**Tracked inspection robot with flippers and a camera**

**Who and why**
- A systems integrator fits it to one customer's industrial site. Guards there want to look into stairwells, plant rooms and yards without walking in.
- Volume: 30 a year.

**Size and mass**
- At most 30 kg with its camera, for a two-person lift.
- Flippers stowed, at most 800 mm long, 550 mm wide and 420 mm high, antennas included.
- Ground clearance of at least 45 mm.

**Driving**
- At least 0.5 m/s on the level.
- Climbs a 35° slope, and stands on it without power.
- Climbs 35° stairs with 180 mm risers.
- The flippers together give 100 N m for short lifts, swing half a turn within 8 s and hold their position without power.

**Camera**
- Carries cameras of up to 1.4 kg. They look all round, and from straight up to straight down.
- A guard over the camera takes 200 N, pushed forward at its top. It keeps the camera off level ground if the robot lands upside down.

**Power and control**
- An 8 h watch, with 1 h of driving in it.
- Charged in place by the site's 25.6 V chargers.
- One button stops every drive. The robot also stops within 1 s of losing its link.

**Must fit**
- The site's networking radio: 12 V, 12 W; body 67 × 117 × 34 mm; four M3 threads on 44 × 60 mm in its base; three antenna ports.
- The radio's 66 × 96 mm heat sink, whose top is 47 mm above the base, needs outside air.

**Environment and upkeep**
- Rain and splashes, -20 to 50 °C.
- Track tension can be reset on site without opening the hull.

The designer's answer:

## What stairs and slopes ask

All loads are taken at the 30 kg limit, 294 N, with the centre of mass midway between the axles.

- **Slope:** 294 N × sin 35° × 0.0857 m / 2 = 7.2 N m at each drive wheel.
- **First step:** the axles lie 94.5 mm up, so a 180 mm riser stands 86 mm above them. The nose must be lifted.
- **Stairs:** nosings lie 180 / sin 35° = 314 mm apart. A base that always spans two needs 628 mm.

## Where the length comes from

| Choice | Alternative | Why it loses |
|---|---|---|
| 514 mm wheelbase, flippers on the rear axle | Longer tracks alone | 628 + 189 mm over the cleats = 817 mm, above 800 |
| Staggered track motors with chains | Motors in line on the front axle | Two need about 362 mm inside the hull; 550 mm overall leaves 310 |
| Friction drive by a rubber tyre | Driving on the belt's lugs | 17 N m puts 200 N on the screws of one or two lugs |
| Worm as flipper brake | Open gearing with an electric brake | Needs a second device to hold without power |
| Punched conveyor belting | Moulded tracks | A mould would serve 60 belts a year |

Trailing, the arms reach the track's ground plane 331 mm behind the rear axle, giving an 845 mm base. Pointing forward, they touch down 74 mm ahead of the centre of mass. An arm reaching less than 257 mm would leave the nose on the floor.

The hull is 246 mm wide. The battery boxes use the space inside the track loops, which leaves the middle of the hull for the electronics.

## Tracks that pull when wet

Each 24 V gearmotor gives 4.4 N m at 136 rpm. A 17:35 chain makes that about 8.6 N m, after its losses, and 66 rpm at the wheel, or 0.59 m/s. The brake holds 0.24 × 26 × 35/17 = 12.8 N m.

Stretching the 76 mm belt by 0.5 % puts about 400 N in each run. Over half a turn the nitrile tyre then passes 34 N m at a wet friction of 0.35, twice the 17 N m peak. Lugs only guide the belt.

The front wheels run on fixed 15 mm stubs, which leave the nose free for the motors. Belt pull bends a stub with 800 N × 45.5 mm, or 110 MPa. The idlers run on the 20 mm flipper shaft, whose bearing blocks slide 10 mm back to tension the belts.

## Lifting the nose

Lifting takes 294 N × 0.257 m = 76 N m. The flipper gearmotor gives 5.5 N m; × 34 × 0.44 through the worm stage, that is 82 N m. The driver's current limit allows 100. Half a turn takes 180 / 28 = 6.4 s. A worm stage below 50 % efficiency cannot be driven backwards, so it holds the arms.

A landing on the flippers would load the worm without limit. Two disc springs therefore press the worm wheel onto a greased cone that slips at 135 N m.

The gearbox rides on the shaft, so it moves with the axle when a track is tensioned. Its torque arm meets a post 100 mm away with 1 kN. When the clutch slips, the 45 mm key carries 13.5 kN on 39 × 2.5 mm, about 138 MPa; an arm that lands alone puts as much on 30 × 2.5 mm of its own key, 180 MPa.

Each arm is a 6 mm 7075 plate in a polyethylene core. Slots at the tip let the core grow and shrink by 2 mm without bowing the arm.

## Keeping the camera clear

Pan and tilt axes meet, so the fitted camera stays in a sphere of about 94 mm radius. The nearest roll bar leg is 100 mm away. Upside down, the line from bar to front tracks passes about 117 mm from the tilt axis.

A 1.4 kg camera with its centre 70 mm from the tilt axis asks about 1 N m with its bracket; the drive is rated 1.3, which 90 mm would all but use up. Five-turn servos geared 4:1 give 450°, enough for a full pan. The pan pivot and one tilt pivot are hollow for the cables.

In the roll bar, 100 N per leg × 176 mm on a 138 mm³ section gives 127 MPa.

## Pieces for thirty robots a year

| Pieces | Material | Process and what it asks |
|---|---|---|
| Hull, boxes, lid, head, tray | 5052-H32 | Laser and brake; constant bend radii, holes near bends drilled later |
| Roll bar and feet | S355 | One bend radius; laser-cut feet, welded |
| Flipper plates | 7075-T6 | Laser; countersinks from one face |
| Hubs, axle flanges, sleeves, spacers, torque post, pivots | 6061, 7075 | Turned from bar |
| Axle blocks, gearbox, motor plate | 6061-T6 | Milled from plate; bearing seats reached from open faces |
| Shafts, clutch hub and washer | C45 | Turned; long shafts one diameter, for centreless grinding |
| Thrust washers | Phosphor bronze | Turned |
| Wheels | HDPE | Turned and milled from rod |
| Guides, chain covers, flipper cores, lugs | HDPE | Routed sheet; sawn strip |
| Tyres, gaskets, battery pads | NBR, foam | Cut flat |
| Power and control boards | FR4 | Etched and placed |

Belts, chains, sprockets, gears, worm set, bearings, motors, servos, drivers, packs, camera and antennas are bought.

## Power, stop and cables

Two 25.6 V, 9.6 Ah packs hold 491 Wh. The control feed at its full 1.2 A takes 246 Wh in 8 h. An hour of driving at rated current, brakes lifted, takes about 216 Wh.

The latching tail button feeds the main relay and the brakes, so letting it out cuts the drives and sets the brakes. The controller stops the motors after 0.5 s without a command.

The track motors' leads are tied to the tray's sides. The tail harness runs up the sloping tail, clear of the sliding gearbox. Camera and tilt leads pass down through the pan tube. Two plugs with free loops let the lid be turned over beside the hull.

## Building and reaching things

1. Weld and paint the hull. Build the gearbox and set its clutch on the bench.
2. Fit blocks, gearbox and angle sensor, then push the flipper shaft through.
3. Fit front axles, motors, chains and chain covers; slide on each track with its wheels and guide.
4. Tension the tracks, then key on the flippers.
5. Insert packs, tray and flipper motor. Plug in the finished lid and close its 16 screws.

Jacking bolts in the tail reset the tension. A socket reaches the block bolts through the idlers' windows; the arm comes off first, as its root leaves only 5 mm beside the bolt's axis.

## Check against the brief

- **Mass:** 26.6 kg, estimated; to be weighed. A 1.4 kg camera in place of the fitted 0.085 kg one takes 1.3 of the 3.4 kg left. Whether the other 2.1 kg carry larger packs, heating mats, braking resistor and new camera drives has to be checked.
- **Length, width, height:** met, 713 of 800 mm at full take-up, 476 of 550 and 366 of 420 mm.
- **Clearance:** met, 51 mm against 45.
- **Speed:** met, 0.59 m/s against 0.5.
- **Slope:** 8.6 N m against 7.2, before belt losses; to be tested. The brakes hold, 12.8 N m against 7.2, but the tracks need a friction of tan 35° = 0.7 to stand there; grip in the wet is to be tested on the site's own surfaces, and cleats of a softer rubber are needed if it falls short.
- **Stairs:** to be tested. The robot rocks back when a nosing lies between rear wheel and arm tip; how far, and whether it can then tip over, has to be worked out from the weighed centre of mass, with the heaviest camera on.
- **Flippers:** time met, 6.4 of 8 s. Starting a lift at 100 N m, where the worm's friction is highest, and holding under vibration are to be tested. Should the lift stall, the driver's 7.5 A limit must rise and the gearbox be worked out anew; should the arms creep, their motor needs a brake.
- **Camera load:** met for a centre of mass 70 mm from the tilt axis, 1 N m of 1.3. How far out the largest camera's lies is to be asked of the buyer, and the new tilt drive sized for it.
- **Camera angles:** all round and straight up are met, though the roll bar's legs and the antennas cross the view to the rear. Straight down is missed: the drive gets there, but the fitted lens then sees only the lid, 6.5 mm away, and a longer camera would strike it. Head and roll bar must move to the nose, so that the lowered lens looks past the hull; guard, balance and the arms' lift have to be worked out anew, for the largest camera, and its tilt limited wherever the lid lies below it.
- **Guard:** the tube is met, 127 MPa against the 355 at which S355 yields; the lid around its two bolts is to be tested, and needs backing plates if it bends for good. Upside down, the fitted camera clears the ground, reaching 94 of 117 mm; larger ones need checking.
- **8 h watch:** 462 of 491 Wh before flipper use and the relay's coil; to be tested in mild weather. Missed at -20 °C, where the cells give less than the 94 % this takes: larger packs are needed, sized from their cold discharge curve; the boxes grow with them, and whether wheels, chain covers and track motors leave them room is still open.
- **Charging in place:** met above 0 °C, with chargers of up to 4 A (the buyer has yet to name their current and plug); missed in frost, in which LiFePO4 cells must not be charged. Each pack needs a heating mat fed by the charger, and the charge socket's line a cut-out that blocks charging until all cells are above 0 °C. While they are colder, a resistor must take the drives' braking current, which now flows back to the packs.
- **Stop button:** met for tracks and flippers; missed for a heavy camera, which may sink once its servos lose power. Pan and tilt have no brakes; self-locking worm drives must replace their servos and spur gears, once room for them in head and lid is proven. **Lost link:** set to 0.5 s, to be tested.
- **Radio:** met, with 12 V at 1 A, screws in its four M3 threads and three antennas; the heat sink passes through the lid, its top 5 mm above it.
- **Rain and temperature:** to be tested.
- **Track tension:** met; the lid stays on, but the arms have to come off.
- **Chains:** bare, they would draw in fingers that reach through a wheel's window or between wheel and battery box. A fixed cover on the hull wall closes each one in, but for 2 mm round the hub and two drains of 6 × 3 mm. Its face runs 1.6 mm outside the chain and 1.5 mm inside the wheel. A nosing that presses 147 N into a belt lifts its 400 N run by 36 mm under the cover; the lugs then still pass 4 mm below it.

Accepted trade-offs:
- The worm stage wastes more than half its power.
- Belts must be matched pairs within 4 mm.
- Packs come out only after flipper motor and tray.
- The tracks have no encoders.

The model that follows still lacks head and roll bar at the nose, the larger packs, their heating mats and charging cut-out, the braking resistor and the camera's worm drives. All of them must be in it before release; until then straight down, the watch in the cold, charging in frost and stopping a heavy camera stay unmet.

design.py (build123d, millimetres) builds the pieces and their assembly, and ends with product, the parts list, where each made piece names the folder of its shop programs. Its other words: bodies: what moves as one, the first standing still; joins: how the copies of a body hold; joints: a tree, each at 0 in the pose drawn; couples: gears, screws, belts and cables; rolls: how it runs on the floor; order: each copy with the way it comes from, and how far; show: about six seconds of the product at work; along: threaded on before the wire is fixed; yearly: how many are made in a year; spec: the ratings, loads, sizes and flows of such a product; drives: what moves each axis; tools: tool points with their payload; harnesses: wires and cables with their ends, holds and runs, cut to length. Part 1 of 4:

FILE: design.py
"""Light tracked surveillance robot with flipper arms, a pan-tilt camera and a networking radio.

x is the robot's left, y points to its tail, z is up.
"""
from math import acos, asin, atan2, cos, degrees, pi, radians, sin, sqrt, tan

from build123d import *


SIDES = (1, -1)  # left, right
STANDING = (Align.CENTER, Align.CENTER, Align.MIN)
HANGING = (Align.CENTER, Align.CENTER, Align.MAX)
CUT = Mode.SUBTRACT
LEAD_IN, EDGE_BREAK = 0.5, 0.4
SLIP, TIGHT = 0.02, 0.02  # play of the ground axles; interference of the bearing seats (N7)
CLEARANCE = {3: 3.4, 4: 4.5, 5: 5.5, 6: 6.6, 8: 9}  # ISO 273
PITCH = {3: 0.5, 4: 0.7, 5: 0.8, 6: 1, 8: 1.25}  # ISO 261
SINK = {4: 9, 5: 11.2, 6: 13.5, 8: 18}  # countersinks for ISO 10642
CLINCH_HOLE = {3: 4.2, 4: 5.4}
STANDOFF_HOLE = {3: 4.2, 4: 7.1}
END_THREAD, END_DRILL = {4: 12, 5: 12, 8: 15}, {4: 14, 5: 14, 8: 17.5}  # depths of the blind holes in shaft, flipper hubs, gearbox and post
FOAM_T, FOAM_GAP, GASKET_STOP_D = 3, 2, 7  # the gaskets are squeezed by a third, down to metal stops


def polar(radius, angle):
    return radius * cos(radians(angle)), radius * sin(radians(angle))


def ring(radius, count, first=0):
    return [polar(radius, first + 360 * k / count) for k in range(count)]


def grid(dx, dy, x=0, y=0):
    return [(x + i * dx / 2, y + j * dy / 2) for i in (-1, 1) for j in (-1, 1)]


def pitch_radius(pitch, teeth):
    return pitch / 2 / sin(pi / teeth)


def chain_centres(pitch, large, small, links):
    free = links - (large + small) / 2
    return pitch / 4 * (free + sqrt(free ** 2 - 2 * ((large - small) / pi) ** 2))


# ---- Tracks
AXLE_Y = 257
WHEEL_R, BELT_T, CLEAT_H = 85, 3.5, 6
PLY_DEPTH = 0.7  # of the fabric that keeps the belt's length, from its inner face
AXLE_Z = WHEEL_R + BELT_T + CLEAT_H
TRACK_X, TRACK_W = 168, 76
CLEATS, CLEAT_ROOT, CLEAT_TOP, CLEAT_END_R = 32, 9, 5, 5
CLEAT_PHASE = 2  # degrees by which a cleat has passed the top of the front wheel
LUG_H, LUG_ROOT, LUG_TOP = 19, 14, 9
LUG_INNER, LUG_OUTER, LUG_SLOPE = 8, 36, 40  # from the middle of the belt; degrees
LUG_SCREWS, LUG_SINK, LUG_HEAD_SUNK = {16: 10, 27: 16}, 7, 0.5  # distance from the middle: length
LUG_HOLE, LUG_PILOT = 3.1, 2.2

# ---- Wheels
WHEEL_W, RIM_W, WHEEL_FACE_R = 38, 13, 71
WINDOW_R0, WINDOW_R1, WINDOW_CORNER, SPOKE_W = 26, 55, 5.5, 30
TYRE_W, TYRE_T, TYRE_PROUD = 12, 6, 1.5  # the drive tyre lies in a groove of the front wheel's rim
TYRE_KEYS, TYRE_KEY_D, TYRE_KEY_R = 12, 32, 90.5  # its lobes lie in scallops of the groove's floor
FACE_HOLES, FACE_HOLE_D, FACE_HOLE_DEPTH = ring(62, 6), 4, 12
WHEEL_TURN = 190  # of a front wheel's window, from the tail upward
HUB_D, HUB_BOLT_R, HUB_BOLT_HEAD, HUB_BOLT_SINK, HUB_PROUD = 38, 27, 12.5, 5.5, 2
SLEEVE_D, SLEEVE_PRESS, SLEEVE_HEAD_T = 9, 0.1, 2  # round the wheel bolts
HUB_FLANGE_D, HUB_FLANGE_T, HUB_PILOT_L = 64, 8, 3
HUB_SEAT_D, HUB_SEAT_L, HUB_BORE = 32, 9, 29  # seats for 6002 and 6804 bearings
HUB_L = HUB_PILOT_L + HUB_FLANGE_T + WHEEL_W + HUB_PROUD
HUB_X = TRACK_X + WHEEL_W / 2 + HUB_PROUD - HUB_L
BEARINGS = {"6002": (15, 32, 9), "6804": (20, 32, 7), "6807": (35, 47, 7), "3202": (15, 35, 15.9),
            "BE20": (20, 55, 16)}  # ISO 15; BE20 is a 6204 in an aligning ring
INSERT_RING_D, INSERT_RING_SUNK = 28.3, 1  # the inner ring of BE20
AXLE_D, AXLE_END, AXLE_L = 15, 206, 120  # a stub for each front wheel
THRUST_T, COLLAR_W = 3, 12
COLLAR_D = {15: 30, 20: 35}
FLANGE_D, FLANGE_T, FLANGE_BOLT_R = 54, 8, 21  # front axle flanges
FLANGE_BOSS_D, FLANGE_BOSS_L, FLANGE_SPIGOT_D, FLANGE_SET = 32, 19, 22, 20
AXLE_FLAT, AXLE_FLAT_W = 0.5, 12

# ---- Hull
HULL_X, WALL_T, PAN_T, PAN_BEND_R = 123, 5, 3, 4  # sheet thicknesses
INNER_X = HULL_X - WALL_T
AXLE_FLAT_AT = INNER_X - FLANGE_SET - (AXLE_END - AXLE_L)
FLOOR_Z, DECK_Z = 51, 174
NOSE_Y, NOSE_SLOPE, NOSE_CHIN = -311, 48, 25
TAIL_Y, TAIL_RUN, TAIL_ANGLE, TAIL_CHIN = 326, 50, 47, 19
TAIL_Z = DECK_Z - TAIL_RUN * tan(radians(TAIL_ANGLE))
HULL_LINE = [(NOSE_Y + NOSE_SLOPE, DECK_Z), (NOSE_Y, DECK_Z - NOSE_SLOPE), (NOSE_Y, FLOOR_Z + NOSE_CHIN), (NOSE_Y + NOSE_CHIN, FLOOR_Z),
             (TAIL_Y - TAIL_CHIN, FLOOR_Z), (TAIL_Y, FLOOR_Z + TAIL_CHIN), (TAIL_Y, TAIL_Z), (TAIL_Y - TAIL_RUN, DECK_Z)]
HATCH_X, HATCH_Y0, HATCH_Y1 = 104, -240, 255
THIN_T, THIN_BEND_R = 2, 2  # boxes, tray and cradle
BOX_Y0, BOX_Y1, BOX_Z0, BOX_Z1, BOX_X = -76, 134, 64, 142, 196
GUIDE_REACH, GUIDE_T, GUIDE_CORNER, GUIDE_BEVEL = 33, 12, 26, 1
GUIDE_Y0, GUIDE_Y1 = BOX_Y0 - GUIDE_REACH, BOX_Y1 + GUIDE_REACH
GUIDE_GAP, GUIDE_WINDOW_CORNER = 1.5, 3.2  # round the box
GUIDE_Z0 = BOX_Z0 - LUG_H - 2  # with the lower run pressed onto the guide, the lugs still clear the box
GUIDE_Z1 = AXLE_Z + WHEEL_R - 0.5
GUIDE_BOLTS, GUIDE_SPACER_D = [(y, 151) for y in (-60, 28, 116)], 14
GUIDE_X = TRACK_X - GUIDE_T / 2
BUTTON_X, BUTTON_D, CHARGE_X, CHARGE_D = 10, 19, 52, 16

# ---- Lid and what stands on it
LID_W, LID_L, LID_Y, LID_T, LID_CORNER, GASKET_INSET = 235, 523, 7.5, 3, 6, 0.5
LID_Z0 = DECK_Z + FOAM_GAP
LID_Z = LID_Z0 + LID_T
LID_SCREW_W, LID_SCREW_L = 223, 511
LID_SCREWS = [(LID_SCREW_W * (i / 3 - 0.5), LID_Y + LID_SCREW_L * (j / 5 - 0.5)) for j in range(6) for i in range(4) if i in (0, 3) or j in (0, 5)]
TAB_X, TAB_W, TAB_L = -21, 26, 32
RADIO_Y, FRAME_W, FRAME_L, FRAME_T, FRAME_CORNER = -37, 102, 126, 3, 13
SINK_W, SINK_L, SINK_CORNER, FINS, FIN_PITCH, FIN_GAP = 66, 96, 4, 9, 7, 4
FRAME_Z = LID_Z + FOAM_GAP + FRAME_T
CRADLE_SCREWS = grid(86, 64)
FRAME_SCREWS = CRADLE_SCREWS + [(0, -55.5), (0, 55.5)]
RADIO_W, RADIO_L, RADIO_H, RADIO_Z, RADIO_SCREWS = 67, 117, 34, 137, grid(44, 60)
RADIO_SUPPLY_X, RADIO_NETWORK_X = 15, -15  # sockets in its front
RADIO_PORTS, RADIO_PORT_Z, RADIO_JACK_L = {"left": 24, "middle": 8, "video": -8, "right": -24}, 156, 8
CRADLE_W, CRADLE_L, CRADLE_FLANGE = 69, 80, 17
BAR_D, BAR_WALL, BAR_X, BAR_Y, BAR_Z, BAR_SHOULDER, BAR_BEND_R = 12.7, 1.6, 101.5, 176, 360, 52, 32
FOOT_L, FOOT_W, FOOT_T, FOOT_X, FOOT_BOLT_X = 41, 21, 5, 91.5, 82
ANTENNA_X, ANTENNA_Y, ANTENNA_Z = (87, 0, -87), 246, LID_Z + 4.5
ANTENNA_D, ANTENNA_NUT_L, NECK_D, NECK_L, NECK_BEND_R, ANTENNA_LEAN, RADIATOR_L, ANTENNA_CAP_L = 13, 14, 7, 42, 160, 12, 92, 9
SMA_D, SMA_PITCH = 6.35, 0.706  # SMA, 1/4-36 UNS

# ---- Flippers
FLIPPER_L, FLIPPER_RISE, ROOT_R, TIP_R = 338, 10, 38, 26
FLIPPER_X, CORE_T, CHEEK_T, CHEEK_INSET, CHEEK_PLAY, CORE_EDGE_R = 218, 14, 6, 3, 0.2, 2
FLIPPER_HOLES = [(83, 47), (158, 42), (224, 36), (283, 30), (329, 23)]  # distance from the pivot, diameter
ROOT_SCREWS, ROOT_SCREW_R, TIP_SCREWS = 6, 24, [(349, -10), (349, 10)]
TIP_NUT_D, TIP_NUT_SUNK = 11, 7.5
CORE_FLOAT = 2  # of the core's tip along the plate, each way, from -20 to 50 C; the tip nuts are only snug
CHEEK_L = FLIPPER_L - CORE_FLOAT
FLIPPER_SCREWS = {5: [(0, 0), *ring(ROOT_SCREW_R, ROOT_SCREWS, 30)], 4: TIP_SCREWS}
FLIPPER_TURN = 180 - FLIPPER_RISE
FLIPPER_FACE = FLIPPER_X + CORE_T + CHEEK_T
SHAFT_D, SHAFT_END = 20, FLIPPER_X + CORE_T
ARM_HUB_X = TRACK_X + WHEEL_W / 2 + THRUST_T
ARM_BOSS_D, ARM_LIP_D, ARM_LIP_T, ARM_DRUM_D, ARM_SET = 38, 64, 4, 60, 12
KEY_W, KEY_L, KEY_SINK, KEY_PROUD = 6, 36, 3.5, 2.8  # DIN 6885
KEYWAY_TOP, ARM_KEY_X = SHAFT_D / 2 + KEY_PROUD, 210
BLOCK_T, BLOCK_FRONT, BLOCK_REAR, BLOCK_H, BLOCK_CORNER = 20, 57, 55, 74, 15  # it covers the wall's slots
BLOCK_STEP, BLOCK_ARM_T, BLOCK_BORE = 31, 12, 48  # thinner ahead of the bearing
BLOCK_BOLTS = grid(72, 48)  # a socket reaches them through the idler's windows
BLOCK_X = INNER_X - BLOCK_T
JACK_Z, JACK_DEPTH, SLACKEN, TAKE_UP = 14, 21, 3, 10  # the rear axle slides forward and back by these
SHAFT_SLEEVE_D, IDLER_FLOAT = 26, 0.6  # the idlers' end play takes up the scatter of the welded hull's width
SENSOR_D, SENSOR_W, SENSOR_EAR, SENSOR_GAP = 46, 10, 32, 3
SENSOR_EAR_T, SENSOR_PIN_D, SENSOR_SLOT = 4, 8, 3  # a spacer on the block is the pin in its ear's slot
SENSOR_PIN_L = SENSOR_EAR_T + 2 * SENSOR_GAP
SENSOR_BEARING_D, SENSOR_BEARING_W = 36, 6

# ---- Chains: pitch, roller, width between and over the plates, plate height, large and small teeth, links
TRACK_CHAIN = dict(pitch=6.35, roller=3.3, inner=3.2, outer=7.6, high=5.8, large=35, small=17)  # ANSI 25
TRACK_LINKS = {1: 64, -1: 46}  # the motors lie one behind the other
SPROCKET_T = 2.8
CHAIN_X = HUB_X + HUB_PILOT_L - SPROCKET_T / 2
CHAIN_COVER_H, CHAIN_COVER_FACE_T, CHAIN_COVER_RIM_T = 24.5, 2.5, 2.5  # its face runs between chain and wheel
CHAIN_COVER_R, CHAIN_COVER_TIP_R, CHAIN_COVER_L, CHAIN_COVER_GAP = 43, 26, 130, 2  # the gap is round the hub
CHAIN_COVER_SCREWS, CHAIN_COVER_EAR_R, CHAIN_COVER_POST_R = (-47.5, 91), 6.5, 5  # from the front axle; the post stands clear of either chain
CHAIN_COVER_SEAT, CHAIN_COVER_SINK_D, CHAIN_COVER_FLOAT = 20.2, 8, 1  # the front screw's slot lets the cover shrink and grow

# ---- Motors
MOTOR_Y = {s: -AXLE_Y + chain_centres(TRACK_CHAIN["pitch"], TRACK_CHAIN["large"], TRACK_CHAIN["small"], TRACK_LINKS[s]) for s in SIDES}
GEARHEAD_D, GEARHEAD_L, MOTOR_D, MOTOR_L, MOTOR_PILOT_D = 52, 53, 54, 92, 32  # 52 mm planetary gearmotor
BRAKE_D, BRAKE_L = 37, 32
MOTOR_BOLTS, MOTOR_SHAFT_D, MOTOR_SHAFT_L = ring(22.5, 4, 45), 12, 30
MOTOR_KEY_W, MOTOR_KEY_L, MOTOR_KEY_TOP, MOTOR_HUB_D, MOTOR_SET = 4, 16, 7.5, 26, 7.5  # DIN 6885; set screws behind the teeth
SPACER_L, SPACER_H, MOTOR_PILOT_L, MOTOR_SLIDE = 60, 56, 2, 3
SPACER_T = MOTOR_PILOT_L + FOAM_GAP
MOTOR_X = INNER_X - SPACER_T

# ---- Flipper gearbox: it rides on the flipper shaft. Its x points forward, y up and z toward the right wall, from the middle of its wheel
GEARBOX_X = 56
WORM_MODULE, WORM_RATIO, WORM_D, WORM_L, WORM_BACKLASH = 2, 34, 26, 26, 0.25  # one start, right-handed
WORM_LEAD, WORM_CENTRES = pi * WORM_MODULE, (WORM_D + WORM_MODULE * WORM_RATIO) / 2
WORM_BORE, WORM_HUB_D, WORM_HUB_END, WORM_PIN_D, WORM_PIN_AT = 12, 20, 28, 4, 21
WORM_WHEEL_D, WORM_WHEEL_W, WORM_WHEEL_SHOULDER_D = 74, 20, 38
CLUTCH_ENDS, CLUTCH_SET, CLUTCH_SET_TURNS = (-52, 21), -47, (0, 65)  # the wheel's hub; its set screws are turned from the key
CLUTCH_NOSE_D, CLUTCH_NOSE_L, CLUTCH_RELIEF_D, CLUTCH_RELIEF_L = 33, 10, 27, 13
CONE_D, CONE_L, CONE_TAPER, CONE_GAP = 52, 15, 1 / 3, 1  # the wheel's bore, ISO 1119; the hub's cone ends short of its floor
DISC_D, DISC_BORE, DISC_T, DISC_FITTED, DISC_SEAT_D = 70, 35.5, 3, 4.2, 42  # EN 16983 disc springs, 5.1 high when free
CLUTCH_NUT_D, CLUTCH_NUT_W, CLUTCH_PITCH, CLUTCH_THREAD_L = 52, 9, 1.5, 13  # KMK 7, M35 x 1.5
WHEEL_KEY_L = 45  # DIN 6885: 100 MPa on its flank at the peak torque
WHEEL_KEY_X = GEARBOX_X + CLUTCH_ENDS[0] + WHEEL_KEY_L / 2
KEY_SLIDE = WHEEL_KEY_L + 1  # the key slides into the hub along its keyway
CASE_W, CASE_R, CASE_FRONT, CASE_CORNER = 44, 39.5, 69, 9
CASE_TOP, CASE_NECK_Y, CASE_SLOPE_RUN = WORM_CENTRES + CASE_W / 2, 5, 26.5  # its back slopes like the tail
CASE_ROOM_D, CASE_ROOM_W, CASE_LIP_D, WORM_ROOM_D, WORM_ROOM_END = 75, 26, 43, 31, 14
DISC_SEAT_Z = -CASE_ROOM_W / 2 - BEARINGS["6807"][2]
CASE_COVER_T, CASE_SCREWS = 6, [(-32, 32), (-32, -32), (32, -32), (41, 17)]
WORM_BUSH_BORE, WORM_BUSH_D, WORM_BUSH_L, REAM_STOCK = 10, 14, 10, 0.2  # ISO 2795
WORM_BEARING_END = WORM_HUB_END + BEARINGS["3202"][2]
WORM_SHAFT_ENDS = (LEAD_IN - WORM_ROOM_END - WORM_BUSH_L, CASE_FRONT - LEAD_IN)
SOCKET_D, SOCKET_DEPTH, SOCKET_SLOT_L, RETAINER_BORE = 24, 20, 19, 30  # the worm shaft's socket takes the gearhead's keyed shaft
ARM_GEARHEAD_D, ARM_GEARHEAD_L, ARM_MOTOR_D, ARM_MOTOR_L, ARM_PILOT_D = 42, 70, 40, 71, 28  # 42 mm planetary gearmotor
ARM_MOTOR_SCREWS, MOUNT_SCREWS = ring(17.5, 4, 20), grid(36, 36)
MOUNT_T, MOUNT_BORE, MOUNT_CORNER, MOUNT_SINK_D, MOUNT_SINK = 10, 18, 3, 7.5, 4.5  # the motor's plate
POST_AT, POST_D, POST_PIN_D, TORQUE_ARM_R = 100, 24, 12, 14  # 1 kN at the peak torque
POST_FLOAT = 4  # of the torque arm on the pin, each way, while the blocks are drawn back in turn; they end within 2 of each other
POST_PIN_L = CASE_COVER_T + 2 * POST_FLOAT
POST_L = INNER_X - BLOCK_ARM_T - GEARBOX_X - CASE_W / 2 - CASE_COVER_T - POST_FLOAT
DRIVE_BLOCK_FRONT, DRIVE_BLOCK_CORNER = POST_AT + 15, 26

# ---- Batteries, tray and boards
PACK_L, PACK_W, PACK_H, PAD_GAP = 170, 106, 68, 3  # 24 cells of size 26650, with the BMS on their end
PACK_X = BOX_X - THIN_T - PAD_GAP - PACK_W
PACK_Y = BOX_Y0 + THIN_T + PAD_GAP + PACK_L / 2
PACK_Z = BOX_Z0 + THIN_T + PAD_GAP
PACK_WINDOW_L = 183  # flush with the box in front, above and below, so that no edge stands near the pack
PAD_L, PAD_H, PAD_T, PAD_Z = 130, 26, 4, 83  # squeezed by a quarter
LINER_L, LINER_W, LINER_SPREAD = 70, 40, 110
STOP_L, STOP_H, STOP_T = 35, 66, 20  # two foam blocks side by side behind each pack
TRAY_X, TRAY_Y0, TRAY_Y1, TRAY_H, STANDOFF_L = PACK_X - PAD_GAP, -106, 103, 50, 8
TRAY_Z = FLOOR_Z + STANDOFF_L
TRAY_SCREWS = [(-66, -94), (66, -94), (66, -36), (-56, 38)]
TIE_SLOTS, TRAY_LEDGE = (-92, -65, -38, 12, 47, 92), 12
BOARD_T, BOARD_Z, BOARD_HOLE = 1.6, TRAY_Z + STANDOFF_L, 3.2
POWER_AT, POWER_SIZE, POWER_HOLES = (0, 3), (150, 56), grid(142, 48) + [(0, 24)]
CONTROL_AT, CONTROL_SIZE, CONTROL_HOLES = (21, 68), (108, 64), grid(100, 56)
RJ45_AT, RJ45_PEGS = (-31, 14.7), [(1.27, 6.36), (-10.15, 6.36)]
DUAL_AT, DUAL_SIZE, DUAL_HOLES = (0, -78), (74, 50), grid(66, 42)
SOLO_AT, SOLO_SIZE, SOLO_HOLES = (-56, 73), (40, 54), grid(32, 46)
PACK_VOLTS, TRACK_AMPS, FLIPPER_AMPS, CONTROL_AMPS, BRAKE_AMPS = 25.6, 4, 6, 1.2, 0.22  # rated
TRACK_LIMIT, FLIPPER_LIMIT = 8, 7.5  # amps to which the drivers limit each motor
DRIVER_BASE_T, TERMINAL_PITCH = 3, {6: 9, 4: 6}

# ---- Pan and tilt
TILT_Y, TILT_Z = 142, 227
PAN_Y = TILT_Y  # the two axes meet, so that the camera clears roll bar and antennas at every tilt
HEAD_W, HEAD_L, HEAD_Z0, HEAD_Z1, HEAD_CHAMFER, COVER_T = 69, 84, 187, 251, 20, 1.5
HEAD_T, HEAD_TAB_W, HEAD_TAB_Z, COVER_SCREW_Z = 2.5, 14, 229.5, (196, 224)
YOKE_L, YOKE_NEAR, YOKE_FAR, YOKE_Z, YOKE_DROP, YOKE_CHAMFER = 71, -44.5, 38.1, 275, 29, 21
MODULE, GEAR_TEETH, PINION_TEETH, GEAR_W, BACKLASH = 0.7, 80, 20, 5, 0.06
GEAR_CENTRES = MODULE * (GEAR_TEETH + PINION_TEETH) / 2
TILT_PINION_ANGLE, YOKE_SCREW_R = 229.5, 15
TILT_PINION = (TILT_Y + polar(GEAR_CENTRES, TILT_PINION_ANGLE)[0], TILT_Z + polar(GEAR_CENTRES, TILT_PINION_ANGLE)[1])
SERVO_HOLES, SERVO_LUG_T, SERVO_SPLINE_D, SERVO_SPLINE_Z, SERVO_SPACER_L = grid(48, 10, 10), 2.5, 6, 13, 8  # low-profile servo
SERVO_ABOVE, SERVO_BELOW, SERVO_SOCKET = 7, 18, (30, 0, -14)  # its case and the mouth of its socket, from the top of the lugs
PINION_Z, PINION_HUB_L, PINION_WEB, PINION_HOLE = 12, 3, 2, 12  # teeth above the servo's lugs
TILT_SERVO_X = HEAD_W / 2 - HEAD_T - SERVO_SPACER_L
RUNNING, END_PLAY, TILT_FLOAT = 0.1, 0.1, 0.4  # pressing a bush in takes half of its running play
TILT_BUSH = dict(bore=12, outside=14, length=4, flange=18, flange_t=1, press=0.04)
PAN_BUSH = dict(bore=16, outside=20, length=8, flange=24, flange_t=2, press=0.06)
TILT_BORE, PAN_BORE, STANDPIPE, PAN_RING, BOND_GAP = 8.5, 7, 4, 2.5, 0.05
PIN_FLANGE_D, PIN_FLANGE_T, PIN_STUDS = 30, 2, ring(11, 2)
PIN_L = YOKE_FAR - HEAD_W / 2 + TILT_BUSH["length"] + LEAD_IN
TILT_GEAR_L = -YOKE_NEAR - HEAD_T - HEAD_W / 2 + TILT_BUSH["length"] + LEAD_IN
PAN_FLANGE_D, PAN_FLANGE_T, PAN_SCREWS, PAN_PILOT_D = 35, 4, [polar(13, a) for a in (20, 120, 275)], 10  # the screws pass the tilt servo
PIVOT_D, PIVOT_Z0, PIVOT_SPIGOT_D, PIVOT_SCREWS = 46, 160, 26, ring(18.5, 4, 45)
PIVOT_Z1 = HEAD_Z0 - PAN_FLANGE_T - PAN_BUSH["flange_t"]
PAN_STANDOFF_L, PAN_HUB_D, PAN_HUB_L, PAN_FLAT, PAN_FLAT_W = 22, 26, 8, 0.5, 6
PAN_PLATE_AT, PAN_PLATE_SIZE, PAN_PLATE_CORNER = (12, -9), (70, 64), 5  # from the pan axis
PAN_SERVO_Z = PIVOT_Z0 - PAN_STANDOFF_L
PAN_GEAR_Z = PAN_SERVO_Z + PINION_Z
PAN_SERVO_HOLES = [(GEAR_CENTRES + v, -u) for u, v in SERVO_HOLES]
CAMERA_W, CAMERA_L, CAMERA_Y, LENS_D, LENS_L, RISER_T, CAMERA_SCREWS = 36, 31, 128, 14, 12, 3, [(-10, 0), (10, 0)]
CAMERA_Z = YOKE_Z + RISER_T + CAMERA_W / 2
PLUG_RISE, PLUG_L, PLUG_BOOT, PLUG_DROOP = 8, 26, 12, 25
GROMMET_D, GROMMET_T, GROMMET_BORE = TILT_BORE + 2, 1, 3.5
WIRE_SEAL_BORE = 2.7
STANDPIPE_Z = HEAD_Z0 + HEAD_T + STANDPIPE

# ---- Cable tie mounts: what each is stuck to, its place, the way it faces and the way of its bundle
MOUNT_W, MOUNT_H = 13, 3.5
TIE_MOUNTS = {
    "charge": ("Hull pan-1", (-5, TAIL_Y - PAN_T, 100), (0, -1, 0), (1, 0, 0)),
    "tail": ("Hull pan-1", (-75, TAIL_Y - PAN_T, 108), (0, -1, 0), (1, 0, 0)),
    "slope": ("Hull pan-1", (-93, TAIL_Y - TAIL_RUN / 2 - PAN_T / sin(radians(TAIL_ANGLE)), (DECK_Z + TAIL_Z) / 2),
              (0, *polar(1, 270 - TAIL_ANGLE)), (0, *polar(1, -TAIL_ANGLE))),  # keeps the bundle out of the way of the sliding drive block
    "brake": ("Left wall-1", (INNER_X, -145, 142), (-1, 0, 0), (0, 1, 0)),
    "wall rear": ("Right wall-1", (-INNER_X, 205, 150), (1, 0, 0), (0, 1, 0)),
    "wall front": ("Right wall-1", (-INNER_X, 62, 160), (1, 0, 0), (0, 1, 0)),
    "floor": ("Hull pan-1", (0, -116, FLOOR_Z + PAN_T), (0, 0, 1), (1, 0, 0)),
    **{name: ("Lid-1", (x, y, LID_Z0), (0, 0, -1), (0, 1, 0)) for name, x, y in (
        ("pan", -8, 72), ("radio", 58, 15), ("radio front", 58, -100), ("network", -68, 5), ("network front", -58, -100),
        ("left aerial", 74, 125), ("middle aerial", 56, 140), ("right aerial", -80, 140))}}


# ================================================================ sketches and features that several pieces share

def folded(line, thickness, radius):
    """Section of a bent sheet. The line runs along one face, with the metal on its left."""
    ways = [(Vector(*b) - Vector(*a)).normalized() for a, b in zip(line, line[1:])]
    lefts = [Vector(-way.Y, way.X) for way in ways]
    back = [Vector(*p) + (a + b) * (thickness / (1 + a.dot(b))) for p, a, b in zip(line, lefts[:1] + lefts, lefts + lefts[-1:])]
    with BuildSketch() as section:
        with BuildLine():
            Polyline(*line, *reversed(back), close=True)
        make_face()
        for corner, behind, a, b in zip(line[1:], back[1:], ways, ways[1:]):
            outer, inner = (Vector(*corner), behind) if a.cross(b).Z > 0 else (behind, Vector(*corner))
            fillet(section.vertices().sort_by_distance(outer)[0], radius + thickness)
            fillet(section.vertices().sort_by_distance(inner)[0], radius)
    return section.sketch


def rims(part, *circles):
    """The round edges about the z axis with these (diameter, z)."""
    return [e for e in part.edges().filter_by(GeomType.CIRCLE)
            if any(abs(e.radius - d / 2) < 1e-4 and (e.arc_center - Vector(0, 0, z)).length < 1e-4 for d, z in circles)]


def stepped(steps, bore=0, start=0):
    """Half section of a turned piece from its (diameter, length) steps along z."""
    corners, z = [(bore / 2, start)], start
    for diameter, length in steps:
        corners += [(diameter / 2, z), (diameter / 2, z + length)]
        z += length
    with BuildSketch(Plane.XZ) as section:
        Polygon(*corners, (bore / 2, z), align=None)
    return section.sketch


def blind_thread(d):
    """Radii of tap drill and thread, then the depths of thread and drill."""
    return round(d - PITCH[d], 1) / 2, d / 2, END_THREAD[d], END_DRILL[d]


def all_round(tooth, teeth):
    """The face inside a tooth's outline, repeated about z."""
    return Face(Wire([edge.rotate(Axis.Z, 360 * k / teeth) for k in range(teeth) for edge in tooth.edges()]))


def sprocket_outline(chain, teeth, first=0):
    """ANSI B29.1 teeth, with a roller seat at the angle first."""
    radius, seat = pitch_radius(chain["pitch"], teeth), chain["roller"] / 2 + 0.08
    tip = chain["pitch"] / 2 * (0.5 + 1 / tan(pi / teeth))
    step, wrap = 360 / teeth, 60 - 90 / teeth
    on_seat = lambda at, turn: Vector(polar(radius, at)) + Vector(polar(seat, at + 180 + turn))
    crest = [polar(tip, first + step * share) for share in (0.43, 0.57)]
    with BuildLine() as tooth:
        ThreePointArc(on_seat(first, wrap), on_seat(first, 0), on_seat(first, -wrap))
        TangentArc(on_seat(first, -wrap), crest[0], tangent=polar(1, first + 90 - wrap))
        Line(*crest)
        TangentArc(on_seat(first + step, wrap), crest[1], tangent=polar(1, first + step - 90 + wrap))
    return all_round(tooth.line, teeth)


def flank(module, teeth, backlash):
    """An involute tooth of 20 degrees: radius and half its angle at root, pitch circle and tip."""
    radius = module * teeth / 2
    base = radius * cos(radians(20))
    involute = lambda r: degrees(tan(acos(min(base / r, 1))) - acos(min(base / r, 1)))
    return [(r, 90 / teeth - degrees(backlash / 2 / radius) + involute(radius) - involute(r)) for r in (radius - 1.25 * module, radius, radius + module)]


def gear_outline(teeth, first=0):
    """Spur teeth, with a tooth at the angle first."""
    flanks = [[polar(r, first + way * half) for r, half in flank(MODULE, teeth, BACKLASH)] for way in (-1, 1)]
    with BuildLine() as tooth:
        for points in flanks:
            ThreePointArc(*points)
        Line(flanks[0][-1], flanks[1][-1])
        Line(flanks[1][0], Vector(flanks[0][0]).rotate(Axis.Z, 360 / teeth))
    return all_round(tooth.line, teeth)


def chain_run(chain, links, seat):
    """Roller centres round a large sprocket at the origin, which has a seat at that angle, and a small one on +x; and the angle of a seat of the small one."""
    large, small = chain["large"], chain["small"]
    centres = chain_centres(chain["pitch"], large, small, links)
    r1, r2 = pitch_radius(chain["pitch"], large), pitch_radius(chain["pitch"], small)
    leave = 90 - degrees(asin((r1 - r2) / centres))
    on_large, on_small = large * (180 - leave) / 180, small * leave / 180
    straight = (links - on_large - on_small) / 2
    big = lambda angle: Vector(polar(r1, angle))
    little = lambda angle: Vector(centres, 0) + Vector(polar(r2, angle))
    rollers, small_seat = [], 0
    for k in range(links):
        run = ((seat - leave) * large / 360) % 1 + k
        if run < on_large:
            rollers.append(big(leave + run * 360 / large))
        elif (run := run - on_large) < straight:
            rollers.append(big(-leave) + (little(-leave) - big(-leave)) * (run / straight))
        elif (run := run - straight) < on_small:
            small_seat = -leave + run * 360 / small
            rollers.append(little(small_seat))
        else:
            rollers.append(little(leave) + (big(leave) - little(leave)) * ((run - on_small) / straight))
    return rollers, small_seat


def tapered_slot(root_r, tip_r, length):
    """Two arcs and their tangents; the larger arc lies round the origin."""
    lean = 90 - degrees(asin((root_r - tip_r) / length))
    root = [Vector(polar(root_r, a)) for a in (lean, 180, -lean)]
    tip = [Vector(length, 0) + Vector(polar(tip_r, a)) for a in (-lean, 0, lean)]
    with BuildSketch() as outline:
        with BuildLine():
            ThreePointArc(*root)
            Line(root[-1], tip[0])
            ThreePointArc(*tip)
            Line(tip[-1], root[0])
        make_face()
    return outline.sketch


def flipper_outline(inset, length=FLIPPER_L):
    slot = tapered_slot(ROOT_R - inset, TIP_R - inset, length)
    with BuildSketch() as outline:
        add(slot)
        for distance, diameter in FLIPPER_HOLES:
            with Locations((distance, 0)):
                Circle(diameter / 2, mode=CUT)
    return outline.sketch


def track_station(count):
    """A place on the belt's inner face, count pitches on from the first cleat: x across the belt, z outward."""
    middle = WHEEL_R + PLY_DEPTH
    half = pi * middle + 2 * AXLE_Y
    lap, run = divmod(radians(CLEAT_PHASE) * middle + count * 2 * half / CLEATS, half)
    return Rot(180 * lap, 0, 0) * Pos(0, -AXLE_Y + max(run - pi * middle, 0), 0) * Rot(min(degrees(run / middle), 180), 0, 0) * Pos(0, 0, WHEEL_R)


def tail_place(x, out=0):
    """The middle of the tail's slope, z outward."""
    return Pos(x, TAIL_Y - TAIL_RUN / 2, (DECK_Z + TAIL_Z) / 2) * Rot(-TAIL_ANGLE, 0, 0) * Pos(0, 0, out)


def head_line(inset):
    """Side view of the head about the tilt axis, from the rear foot over the top to the front foot."""
    y, z0, z1 = HEAD_L / 2 - inset, HEAD_Z0 - TILT_Z, HEAD_Z1 - TILT_Z - inset
    cut = HEAD_CHAMFER - inset * (1 - tan(radians(22.5)))
    return [(y, z0), (y, z1 - cut), (y - cut, z1), (cut - y, z1), (-y, z1 - cut), (-y, z0)]


# ================================================================ hull

def make_hull_pan():
    """Nose, floor and tail, bent from one strip."""
    with BuildPart() as pan:
        extrude(Plane.YZ * folded([(HATCH_Y0, DECK_Z), *HULL_LINE, (HATCH_Y1, DECK_Z)], PAN_T, PAN_BEND_R), INNER_X, both=True)
        with Locations(*[(x, y, DECK_Z) for x, y in LID_SCREWS if not HATCH_Y0 < y < HATCH_Y1]):
            Hole(CLINCH_HOLE[4] / 2, PAN_T)
        with Locations(*[(x, y, FLOOR_Z + PAN_T) for x, y in TRAY_SCREWS]):
            Hole(STANDOFF_HOLE[4] / 2, PAN_T)
        with Locations(*[Location((x, TAIL_Y, z), (-90, 0, 0)) for x, z in grid(2 * BLOCK_X + BLOCK_T, 2 * JACK_Z, 0, AXLE_Z)]):
            Hole(CLEARANCE[6] / 2, PAN_T)
        for x, diameter in ((BUTTON_X, BUTTON_D), (CHARGE_X, CHARGE_D)):
            with Locations(tail_place(x)):
                Hole(diameter / 2 + 0.15, PAN_T + 1)
    return pan.part


def side_wall(side):
    with BuildPart() as wall:
        with BuildSketch() as plan:
            Polygon(*HULL_LINE, align=None)
            fillet(plan.vertices(), PAN_BEND_R + PAN_T)
            with Locations((-AXLE_Y, AXLE_Z)):
                Circle(FLANGE_SPIGOT_D / 2, mode=CUT)
                with Locations(*ring(FLANGE_BOLT_R, 3)):
                    Circle(CLEARANCE[5] / 2, mode=CUT)
                with Locations(*[(x, 0) for x in CHAIN_COVER_SCREWS]):  # M4
                    Circle(2, mode=CUT)
            with Locations((MOTOR_Y[side], AXLE_Z)):  # the motor slides to tension its chain
                SlotCenterToCenter(2 * MOTOR_SLIDE, MOTOR_SHAFT_D + 3, mode=CUT)
                with Locations(*MOTOR_BOLTS):
                    SlotCenterToCenter(2 * MOTOR_SLIDE, CLEARANCE[5], mode=CUT)
            with Locations((AXLE_Y + (TAKE_UP - SLACKEN) / 2, AXLE_Z)):  # the rear axle slides to tension the track
                SlotCenterToCenter(TAKE_UP + SLACKEN, SHAFT_SLEEVE_D + 3, mode=CUT)
                with Locations(*BLOCK_BOLTS):
                    SlotCenterToCenter(TAKE_UP + SLACKEN, CLEARANCE[6], mode=CUT)
            with Locations((BOX_Y0 + THIN_T + PACK_WINDOW_L / 2, PACK_Z + PACK_H / 2)):
                RectangleRounded(PACK_WINDOW_L, PACK_H + 2 * PAD_GAP, THIN_BEND_R, mode=CUT)
            with Locations(*GUIDE_BOLTS):
                Circle(CLEARANCE[5] / 2, mode=CUT)
        extrude(amount=WALL_T)
    return wall.part


def make_left_wall():
    return side_wall(1)


def make_right_wall():
    return side_wall(-1)


def make_deck_rail():
    with BuildPart() as rail:
        with BuildSketch():
            with Locations(((HATCH_X + INNER_X) / 2, 0)):
                Rectangle(INNER_X - HATCH_X, HATCH_Y1 - HATCH_Y0)
        extrude(amount=PAN_T)
        with Locations(*[(x, y - LID_Y, PAN_T) for x, y in LID_SCREWS if x > 0 and HATCH_Y0 < y < HATCH_Y1]):
            Hole(CLINCH_HOLE[4] / 2)
    return rail.part


def make_box_shell():
    deep, high = BOX_X - HULL_X, (BOX_Z1 - BOX_Z0) / 2
    with BuildPart() as shell:
        extrude(Plane.XZ * folded([(0, -high), (deep, -high), (deep, high), (0, high)], THIN_T, THIN_BEND_R), (BOX_Y1 - BOX_Y0) / 2 - THIN_T, both=True)
    return shell.part


def make_box_end():
    with BuildPart() as end:
        with BuildSketch() as plan:
            Rectangle(BOX_X - HULL_X, BOX_Z1 - BOX_Z0, align=(Align.MIN, Align.CENTER))
            fillet(plan.vertices().group_by(Axis.X)[-1], THIN_BEND_R + THIN_T)
        extrude(amount=THIN_T / 2, both=True)
    return end.part


def make_track_guide():
    """Runs between the lugs: it carries the upper run of the track, and backs the lower run over an obstacle."""
    with BuildPart() as guide:
        with BuildSketch() as plan:
            with Locations((GUIDE_Y0, GUIDE_Z0)):
                Rectangle(GUIDE_Y1 - GUIDE_Y0, GUIDE_Z1 - GUIDE_Z0, align=Align.MIN)
            chamfer(plan.vertices(), GUIDE_CORNER)
        extrude(amount=GUIDE_T)
        chamfer(guide.edges().group_by(Axis.Z)[-1], GUIDE_BEVEL)
        chamfer(guide.edges().group_by(Axis.Z)[0], GUIDE_BEVEL)
        with BuildSketch():
            with Locations(((BOX_Y0 + BOX_Y1) / 2, (BOX_Z0 + BOX_Z1) / 2)):
                RectangleRounded(BOX_Y1 - BOX_Y0 + 2 * GUIDE_GAP, BOX_Z1 - BOX_Z0 + 2 * GUIDE_GAP, GUIDE_WINDOW_CORNER)
        extrude(amount=GUIDE_T, mode=CUT)
        with Locations(*[(y, z, GUIDE_T) for y, z in GUIDE_BOLTS]):
            Hole(CLEARANCE[5] / 2)
    return guide.part


def spacer(outside, bore, length):
    with BuildPart() as tube:
        revolve(stepped([(outside, length)], bore))
        chamfer(rims(tube, (outside, 0), (outside, length)), 0.3)
    return tube.part


def make_guide_spacer():
    return spacer(GUIDE_SPACER_D, CLEARANCE[5], GUIDE_X - HULL_X)


# ================================================================ lid

def lid_blank():
    with BuildPart() as lid:
        with BuildSketch():
            with Locations((0, LID_Y)):
                RectangleRounded(LID_W, LID_L, LID_CORNER)
            with Locations((TAB_X, LID_Y + LID_L / 2)):  # lifting tab
                RectangleRounded(TAB_W, 2 * TAB_L, LID_CORNER)
            with Locations(*LID_SCREWS):
                Circle(CLEARANCE[4] / 2, mode=CUT)
            with Locations((0, RADIO_Y)):
                RectangleRounded(SINK_W + 1, SINK_L + 1, SINK_CORNER, mode=CUT)
                with Locations(*CRADLE_SCREWS):
                    Circle(CLEARANCE[4] / 2, mode=CUT)
                with Locations(*FRAME_SCREWS[4:]):
                    Circle(CLINCH_HOLE[4] / 2, mode=CUT)
            with Locations((0, PAN_Y)):
                Circle(PIVOT_SPIGOT_D / 2, mode=CUT)
                with Locations(*PIVOT_SCREWS):
                    Circle(CLEARANCE[4] / 2, mode=CUT)
            with Locations(*[(s * FOOT_BOLT_X, BAR_Y) for s in SIDES]):
                Circle(CLEARANCE[8] / 2, mode=CUT)
            with Locations(*[(x, ANTENNA_Y) for x in ANTENNA_X]):
                Circle(CLEARANCE[6] / 2, mode=CUT)
        extrude(amount=LID_T)
    return lid.part


def make_lid():
    blank = lid_blank()
    with BuildPart() as lid:
        add(blank)
        chamfer([edge for face in lid.faces().filter_by(Axis.Z) for edge in face.outer_wire().edges()], EDGE_BREAK)
    return lid.part


def make_lid_gasket():
    with BuildPart() as gasket:
        with BuildSketch():
            with Locations((0, LID_Y)):
                RectangleRounded(LID_W - 2 * GASKET_INSET, LID_L - 2 * GASKET_INSET, LID_CORNER - GASKET_INSET)
                RectangleRounded(2 * HATCH_X, HATCH_Y1 - HATCH_Y0, 2, mode=CUT)
            with Locations(*LID_SCREWS):
                Circle(GASKET_STOP_D / 2, mode=CUT)
        extrude(amount=FOAM_T)
    return gasket.part


def radio_surround(thickness, gap, holes, inset=0):
    with BuildPart() as surround:
        with BuildSketch():
            RectangleRounded(FRAME_W - 2 * inset, FRAME_L - 2 * inset, FRAME_CORNER - inset)
            RectangleRounded(SINK_W + 2 * gap, SINK_L + 2 * gap, SINK_CORNER + gap, mode=CUT)
            with Locations(*FRAME_SCREWS):
                Circle(holes / 2, mode=CUT)
        extrude(amount=thickness)
    return surround.part


def make_radio_frame():
    return radio_surround(FRAME_T, 0.5, CLEARANCE[4])


def make_radio_gasket():
    """Its window is cut small, so that it hugs the heat sink."""
    return radio_surround(FOAM_T, -1, GASKET_STOP_D, GASKET_INSET)


def make_radio_cradle():
    """Hangs the radio under the lid"""
    x, high = CRADLE_W / 2, LID_Z0 - RADIO_Z
    line = [(x + CRADLE_FLANGE, high), (x, high), (x, 0), (-x, 0), (-x, high), (-x - CRADLE_FLANGE, high)]
    with BuildPart() as cradle:
        extrude(Plane.XZ * folded(line, THIN_T, THIN_BEND_R), CRADLE_L / 2, both=True)
        with Locations(*CRADLE_SCREWS):
            Hole(CLINCH_HOLE[4] / 2)
        with Locations(*RADIO_SCREWS):
            Hole(CLEARANCE[3] / 2)
    return cradle.part


def roll_bar_line():
    high = BAR_Z - LID_Z - FOOT_T
    half = [(BAR_X, 0), (BAR_X, high - BAR_SHOULDER), (BAR_X - BAR_SHOULDER, high)]
    return half + [(-x, z) for x, z in reversed(half)]


def make_roll_bar():
    with BuildPart() as bar:
        with BuildLine(Plane.XZ):
            FilletPolyline(*roll_bar_line(), radius=BAR_BEND_R)
        with BuildSketch():
            with Locations((BAR_X, 0)):
                Circle(BAR_D / 2)
                Circle(BAR_D / 2 - BAR_WALL, mode=CUT)
        sweep()
    return bar.part


def make_roll_bar_foot():
    with BuildPart() as foot:
        with BuildSketch():
            RectangleRounded(FOOT_L, FOOT_W, 3)
            with Locations((FOOT_BOLT_X - FOOT_X, 0)):
                Circle(CLEARANCE[8] / 2, mode=CUT)
            with Locations((BAR_X - FOOT_X, 0)):  # vents the tube for welding
                Circle(2.5, mode=CUT)
        extrude(amount=FOOT_T)
    return foot.part


# ================================================================ tracks and wheels

def cleat():
    with BuildPart() as bar:
        with BuildSketch(Plane.YZ) as section:
            Polygon((-CLEAT_ROOT / 2, -1), (CLEAT_ROOT / 2, -1), (CLEAT_TOP / 2, CLEAT_H), (-CLEAT_TOP / 2, CLEAT_H), align=None)
            fillet(section.vertices().group_by(Axis.Y)[-1], 2)
        extrude(amount=TRACK_W / 2, both=True)
        with BuildSketch(Plane.XZ):
            RectangleRounded(TRACK_W - 1, 2 * CLEAT_H + 1, CLEAT_END_R)
        extrude(amount=CLEAT_ROOT, both=True, mode=Mode.INTERSECT)
    return bar.part


LUG_STATIONS = [track_station(k + 0.5) * Rot(0, 0, turn) for k in range(CLEATS) for turn in (0, 180)]
LUG_HOLES = [lug * Pos(x, 0, BELT_T) for lug in LUG_STATIONS for x in LUG_SCREWS]


def make_track():
    """Cleated conveyor belting, spliced endless. The jacking bolts stretch it by 0.5 %, to 400 N in each run."""
    bar = cleat()
    with BuildPart() as track:
        with BuildSketch(Plane.YZ):
            SlotCenterToCenter(2 * AXLE_Y, 2 * (WHEEL_R + BELT_T))
            SlotCenterToCenter(2 * AXLE_Y, 2 * WHEEL_R, mode=CUT)
        extrude(amount=TRACK_W / 2, both=True)
        with Locations(*[track_station(k) * Pos(0, 0, BELT_T) for k in range(CLEATS)]):
            add(bar)
        with Locations(*LUG_HOLES):
            CounterSinkHole(LUG_HOLE / 2, LUG_SINK / 2, BELT_T + 1, 90)
    return track.part


def make_lug():
    """Two rows of them keep the belt on the wheels. Its origin lies in the middle of the belt's inner face."""
    with BuildPart() as lug:
        with BuildSketch(Plane.YZ):
            Polygon((-LUG_TOP / 2, -LUG_H), (LUG_TOP / 2, -LUG_H), (LUG_ROOT / 2, 0), (-LUG_ROOT / 2, 0), align=None)
        extrude(amount=LUG_OUTER)
        split(bisect_by=Plane((LUG_INNER, 0, 0), z_dir=(cos(radians(LUG_SLOPE)), 0, sin(radians(LUG_SLOPE)))))
        for x, length in LUG_SCREWS.items():
            with Locations((x, 0)):
                Hole(LUG_PILOT / 2, length + LUG_HEAD_SUNK - BELT_T)
    return lug.part


def wheel_blank(driven):
    """Bevelled to run between the two rows of lugs; a drive wheel's rim ends below its tyre."""
    rim = WHEEL_R - TYRE_PROUD * driven
    land = RIM_W + (WHEEL_W - RIM_W) * (WHEEL_R - rim) / (WHEEL_R - WHEEL_FACE_R)
    with BuildPart() as disc:
        with BuildSketch(Plane.XZ):
            half = [(HUB_D / 2, WHEEL_W / 2), (WHEEL_FACE_R, WHEEL_W / 2), (rim, land / 2)]
            Polygon(*[(r, -z) for r, z in half], *reversed(half), align=None)
        revolve()
        chamfer(rims(disc, (HUB_D, -WHEEL_W / 2), (HUB_D, WHEEL_W / 2)), LEAD_IN)
    return disc.part


def windowed_wheel(driven):
    blank = wheel_blank(driven)
    with BuildPart() as wheel:
        add(blank)
        with BuildSketch() as windows:
            Circle(WINDOW_R1)
            Circle(WINDOW_R0, mode=CUT)
            with PolarLocations(WINDOW_R1 / 2, 3, 60):
                Rectangle(WINDOW_R1 + 2, SPOKE_W, mode=CUT)
            fillet(windows.vertices(), WINDOW_CORNER)
        extrude(amount=WHEEL_W, both=True, mode=CUT)
        with Locations(*[(x, y, WHEEL_W / 2) for x, y in ring(HUB_BOLT_R, 3, 60)]):
            CounterBoreHole(SLEEVE_D / 2, HUB_BOLT_HEAD / 2, HUB_BOLT_SINK + SLEEVE_HEAD_T)
    return wheel.part


def make_idler_wheel():
    return windowed_wheel(driven=False)


def tyre_outline():
    with BuildSketch() as outline:
        Circle(WHEEL_R)
        Circle(WHEEL_R - TYRE_T, mode=CUT)
        with PolarLocations(TYRE_KEY_R, TYRE_KEYS, 180 / TYRE_KEYS):
            Circle(TYRE_KEY_D / 2)
        Circle(WHEEL_R, mode=Mode.INTERSECT)
    return outline.sketch


def make_drive_wheel():
    disc, groove = windowed_wheel(driven=True), tyre_outline()
    with BuildPart() as wheel:
        add(disc)
        extrude(groove, TYRE_W / 2, both=True, mode=CUT)
        with Locations(*[(x, y, WHEEL_W / 2) for x, y in FACE_HOLES]):
            Hole(FACE_HOLE_D / 2, FACE_HOLE_DEPTH)
    return wheel.part


def make_drive_tyre():
    """70 Shore A. It is keyed to the wheel by its lobes, and drives the belt's rubber back over half a turn, as a lagged pulley does.
    At 400 N in each run it passes 57 N m dry (friction 0.8) and 34 N m wet (0.35); the motor's peak is 17"""
    with BuildPart() as tyre:
        extrude(tyre_outline(), TYRE_W)
    return tyre.part


def make_wheel_sleeve():
    """The bolt clamps it to the hub, metal on metal; its flank drives the wheel and its head keeps the wheel on"""
    shank = SLEEVE_D + SLEEVE_PRESS
    with BuildPart() as sleeve:
        revolve(stepped([(shank, WHEEL_W - HUB_BOLT_SINK - SLEEVE_HEAD_T), (HUB_BOLT_HEAD - 0.3, SLEEVE_HEAD_T)], CLEARANCE[5]))
        chamfer(rims(sleeve, (shank, 0)), 0.3)
    return sleeve.part


def make_wheel_hub():
    with BuildPart() as hub:
        barrel, seat = HUB_D - 0.1, HUB_SEAT_D - TIGHT
        revolve(stepped([(barrel, HUB_PILOT_L), (HUB_FLANGE_D, HUB_FLANGE_T), (barrel, WHEEL_W + HUB_PROUD)], HUB_BORE))
        with Locations((0, 0, 0), (0, 0, HUB_L - HUB_SEAT_L)):
            Cylinder(seat / 2, HUB_SEAT_L, align=STANDING, mode=CUT)
        chamfer(rims(hub, (barrel, 0), (barrel, HUB_L), (seat, 0), (seat, HUB_L)), LEAD_IN)
        with PolarLocations(HUB_BOLT_R, 6):  # M5, for the wheel and the sprocket in turn
            Hole(2.5)
    return hub.part


def inner_ring_d(name):
    bore, outside, _ = BEARINGS[name]
    return bore + 0.32 * (outside - bore)


def make_front_spacer():
    return spacer(20, AXLE_D + 0.5, HUB_L - 2 * HUB_SEAT_L)


def make_rear_spacer():
    return spacer(23.8, SHAFT_D + 0.5, HUB_L - 2 * HUB_SEAT_L)


def thrust_washer(shaft, nose, outside):
    """Its nose bears on the inner ring only."""
    with BuildPart() as washer:
        revolve(stepped([(nose, 1), (outside, THRUST_T - 1)], shaft + 0.2))
        chamfer(rims(washer, (outside, THRUST_T)), 0.3)
    return washer.part


def make_front_thrust_washer():
    return thrust_washer(AXLE_D, 20, 27)


def make_rear_thrust_washer():
    return thrust_washer(SHAFT_D, 23.6, 29)


def make_front_axle():
    with BuildPart() as axle:
        Cylinder((AXLE_D - SLIP) / 2, AXLE_L, align=STANDING)
        chamfer(axle.edges().filter_by(GeomType.CIRCLE), 1)
        with Locations((AXLE_D / 2, 0, AXLE_FLAT_AT)):  # flat for the set screw
            Box(2 * AXLE_FLAT, AXLE_D, AXLE_FLAT_W, mode=CUT)
    return axle.part

def make_axle_flange():
    """Holds a front axle in the wall"""
    spigot, deep, top = FLANGE_SPIGOT_D - 0.3, WALL_T - 0.5, FLANGE_T + FLANGE_BOSS_L
    with BuildPart() as flange:
        revolve(stepped([(spigot, deep), (FLANGE_D, FLANGE_T), (FLANGE_BOSS_D, FLANGE_BOSS_L)], AXLE_D, -deep))
        chamfer(rims(flange, (spigot, -deep), (AXLE_D, -deep), (AXLE_D, top), (FLANGE_BOSS_D, top)), LEAD_IN)
        with PolarLocations(FLANGE_BOLT_R, 3):
            Hole(2.5)
        with Locations(Pos(0, 0, FLANGE_SET) * Rot(0, 90, 0)):
            Cylinder(3, FLANGE_BOSS_D, align=STANDING, mode=CUT)
    return flange.part


def make_motor_spacer():
    with BuildPart() as plate:
        with BuildSketch():
            RectangleRounded(SPACER_L, SPACER_H, 5)
            Circle(MOTOR_PILOT_D / 2 + 0.15, mode=CUT)
            with Locations(*MOTOR_BOLTS):
                Circle(CLEARANCE[5] / 2, mode=CUT)
        extrude(amount=SPACER_T)
    return plate.part


def make_motor_gasket():
    """Lies in the spacer's bore, between the gearhead's pilot and the wall"""
    with BuildPart() as gasket:
        Cylinder(MOTOR_PILOT_D / 2, FOAM_T, align=STANDING)
        Hole((MOTOR_SHAFT_D + 3) / 2)
    return gasket.part


def make_chain_cover():
    """Keeps fingers out of a chain; one shape suits both sides. Its rim stands on the wall, and the wheel's hub turns in its window"""
    front, rear = CHAIN_COVER_SCREWS
    with BuildPart() as cover:
        extrude(tapered_slot(CHAIN_COVER_R, CHAIN_COVER_TIP_R, CHAIN_COVER_L), CHAIN_COVER_H, dir=(0, 0, 1))
        with Locations((front, 0)):
            Cylinder(CHAIN_COVER_EAR_R, CHAIN_COVER_H, align=STANDING)
        extrude(tapered_slot(CHAIN_COVER_R - CHAIN_COVER_RIM_T, CHAIN_COVER_TIP_R - CHAIN_COVER_RIM_T, CHAIN_COVER_L),
                CHAIN_COVER_H - CHAIN_COVER_FACE_T, dir=(0, 0, 1), mode=CUT)
        with Locations((rear, 0)):
            Cylinder(CHAIN_COVER_POST_R, CHAIN_COVER_H, align=STANDING)
        Hole(HUB_FLANGE_D / 2 + CHAIN_COVER_GAP)
        Box(6, 3 * CHAIN_COVER_R, 6, mode=CUT)  # drains the rim
        with Locations((rear, 0, CHAIN_COVER_H)):
            CounterBoreHole(CLEARANCE[4] / 2, CHAIN_COVER_SINK_D / 2, CHAIN_COVER_H - CHAIN_COVER_SEAT)
        for width, start in ((CLEARANCE[4], 0), (CHAIN_COVER_SINK_D, CHAIN_COVER_SEAT)):
            with BuildSketch(Plane.XY.offset(start)):
                with Locations((front, 0)):
                    SlotCenterToCenter(2 * CHAIN_COVER_FLOAT, width)
            extrude(amount=CHAIN_COVER_H, mode=CUT)
    return cover.part


# ================================================================ flippers

def axle_block(front, front_corner):
    """Slides on the wall with the rear axle: two jacking bolts draw it to the tail, and four bolts clamp it.
    The bearing lies between its shoulder and the wall"""
    _, seat, deep = BEARINGS["BE20"]
    with BuildPart() as block:
        with BuildSketch() as plan:
            with Locations(((BLOCK_REAR - front) / 2, 0)):
                Rectangle(front + BLOCK_REAR, BLOCK_H)
            chamfer(plan.vertices().group_by(Axis.X)[-1], BLOCK_CORNER)
            chamfer(plan.vertices().group_by(Axis.X)[0], front_corner)
        extrude(amount=BLOCK_T)
        with Locations((-BLOCK_STEP, 0, BLOCK_ARM_T)):
            Box(front, BLOCK_H, BLOCK_T, align=(Align.MAX, Align.CENTER, Align.MIN), mode=CUT)
        with Locations(Rot(180, 0, 0)):
            CounterBoreHole(BLOCK_BORE / 2, (seat - TIGHT) / 2, deep)
        chamfer(rims(block, (seat - TIGHT, 0), (BLOCK_BORE, BLOCK_T)), LEAD_IN)
        with Locations(*BLOCK_BOLTS):
            Hole(3)
        with Locations(*[Location((BLOCK_REAR, s * JACK_Z, BLOCK_T / 2), (0, 90, 0)) for s in SIDES]):
            CounterBoreHole(2.5, 3, JACK_DEPTH, JACK_DEPTH + 3)
    return block.part


def make_bearing_block():
    """On the left; it keeps the angle sensor from turning"""
    blank = axle_block(BLOCK_FRONT, BLOCK_CORNER)
    with BuildPart() as block:
        add(blank)
        with Locations((SENSOR_EAR, 0)):
            Hole(2)
    return block.part


def make_drive_block():
    """On the right; its arm takes the gearbox's torque, so that the whole drive slides with the axle"""
    blank = axle_block(DRIVE_BLOCK_FRONT, DRIVE_BLOCK_CORNER)
    with BuildPart() as block:
        add(blank)
        with Locations(Location((-POST_AT, 0, 0), (180, 0, 0))):
            CounterSinkHole(CLEARANCE[8] / 2, SINK[8] / 2, counter_sink_angle=90)
    return block.part


def make_shaft_sleeve():
    """Reaches through the wall from a collar to the bearing; the two of them hold the shaft endwise"""
    return spacer(SHAFT_SLEEVE_D, SHAFT_D + 0.2, REAR_COLLAR_X - INNER_X + INSERT_RING_SUNK)


def make_flipper_shaft():
    with BuildPart() as shaft:
        Cylinder((SHAFT_D - SLIP) / 2, 2 * SHAFT_END)
        chamfer(shaft.edges().filter_by(GeomType.CIRCLE), 1)
        with BuildSketch(Plane.YZ.offset(SHAFT_D / 2 - KEY_SINK)):
            with Locations(*[(0, s * ARM_KEY_X) for s in SIDES]):
                SlotOverall(KEY_L, KEY_W, 90)
            with Locations((0, KEY_SLIDE / 2 - WHEEL_KEY_X)):
                SlotOverall(WHEEL_KEY_L + KEY_SLIDE, KEY_W, 90)
        extrude(amount=KEY_W, mode=CUT)
        with Locations(Pos(0, 0, SHAFT_END), Location((0, 0, -SHAFT_END), (180, 0, 0))):
            CounterBoreHole(*blind_thread(5))
    return shaft.part


def make_flipper_hub():
    """Its drum passes through the core, so that the plate is screwed down on metal"""
    boss = FLIPPER_X - ARM_HUB_X - ARM_LIP_T
    pilot, length = ARM_DRUM_D - 0.1, boss + ARM_LIP_T + CORE_T
    with BuildPart() as hub:
        revolve(stepped([(ARM_BOSS_D, boss), (ARM_LIP_D, ARM_LIP_T), (pilot, CORE_T)], SHAFT_D))
        chamfer(rims(hub, (ARM_BOSS_D, 0), (SHAFT_D, 0), (SHAFT_D, length), (pilot, length)), LEAD_IN)
        Box(KEYWAY_TOP, KEY_W, length, align=(Align.MIN, Align.CENTER, Align.MIN), mode=CUT)
        with Locations((0, 0, length)), PolarLocations(ROOT_SCREW_R, ROOT_SCREWS, 30):
            CounterBoreHole(*blind_thread(5))
        with Locations(Pos(0, 0, ARM_SET) * Rot(0, 90, 0)):
            Cylinder(2.5, ARM_BOSS_D, align=STANDING, mode=CUT)
    return hub.part
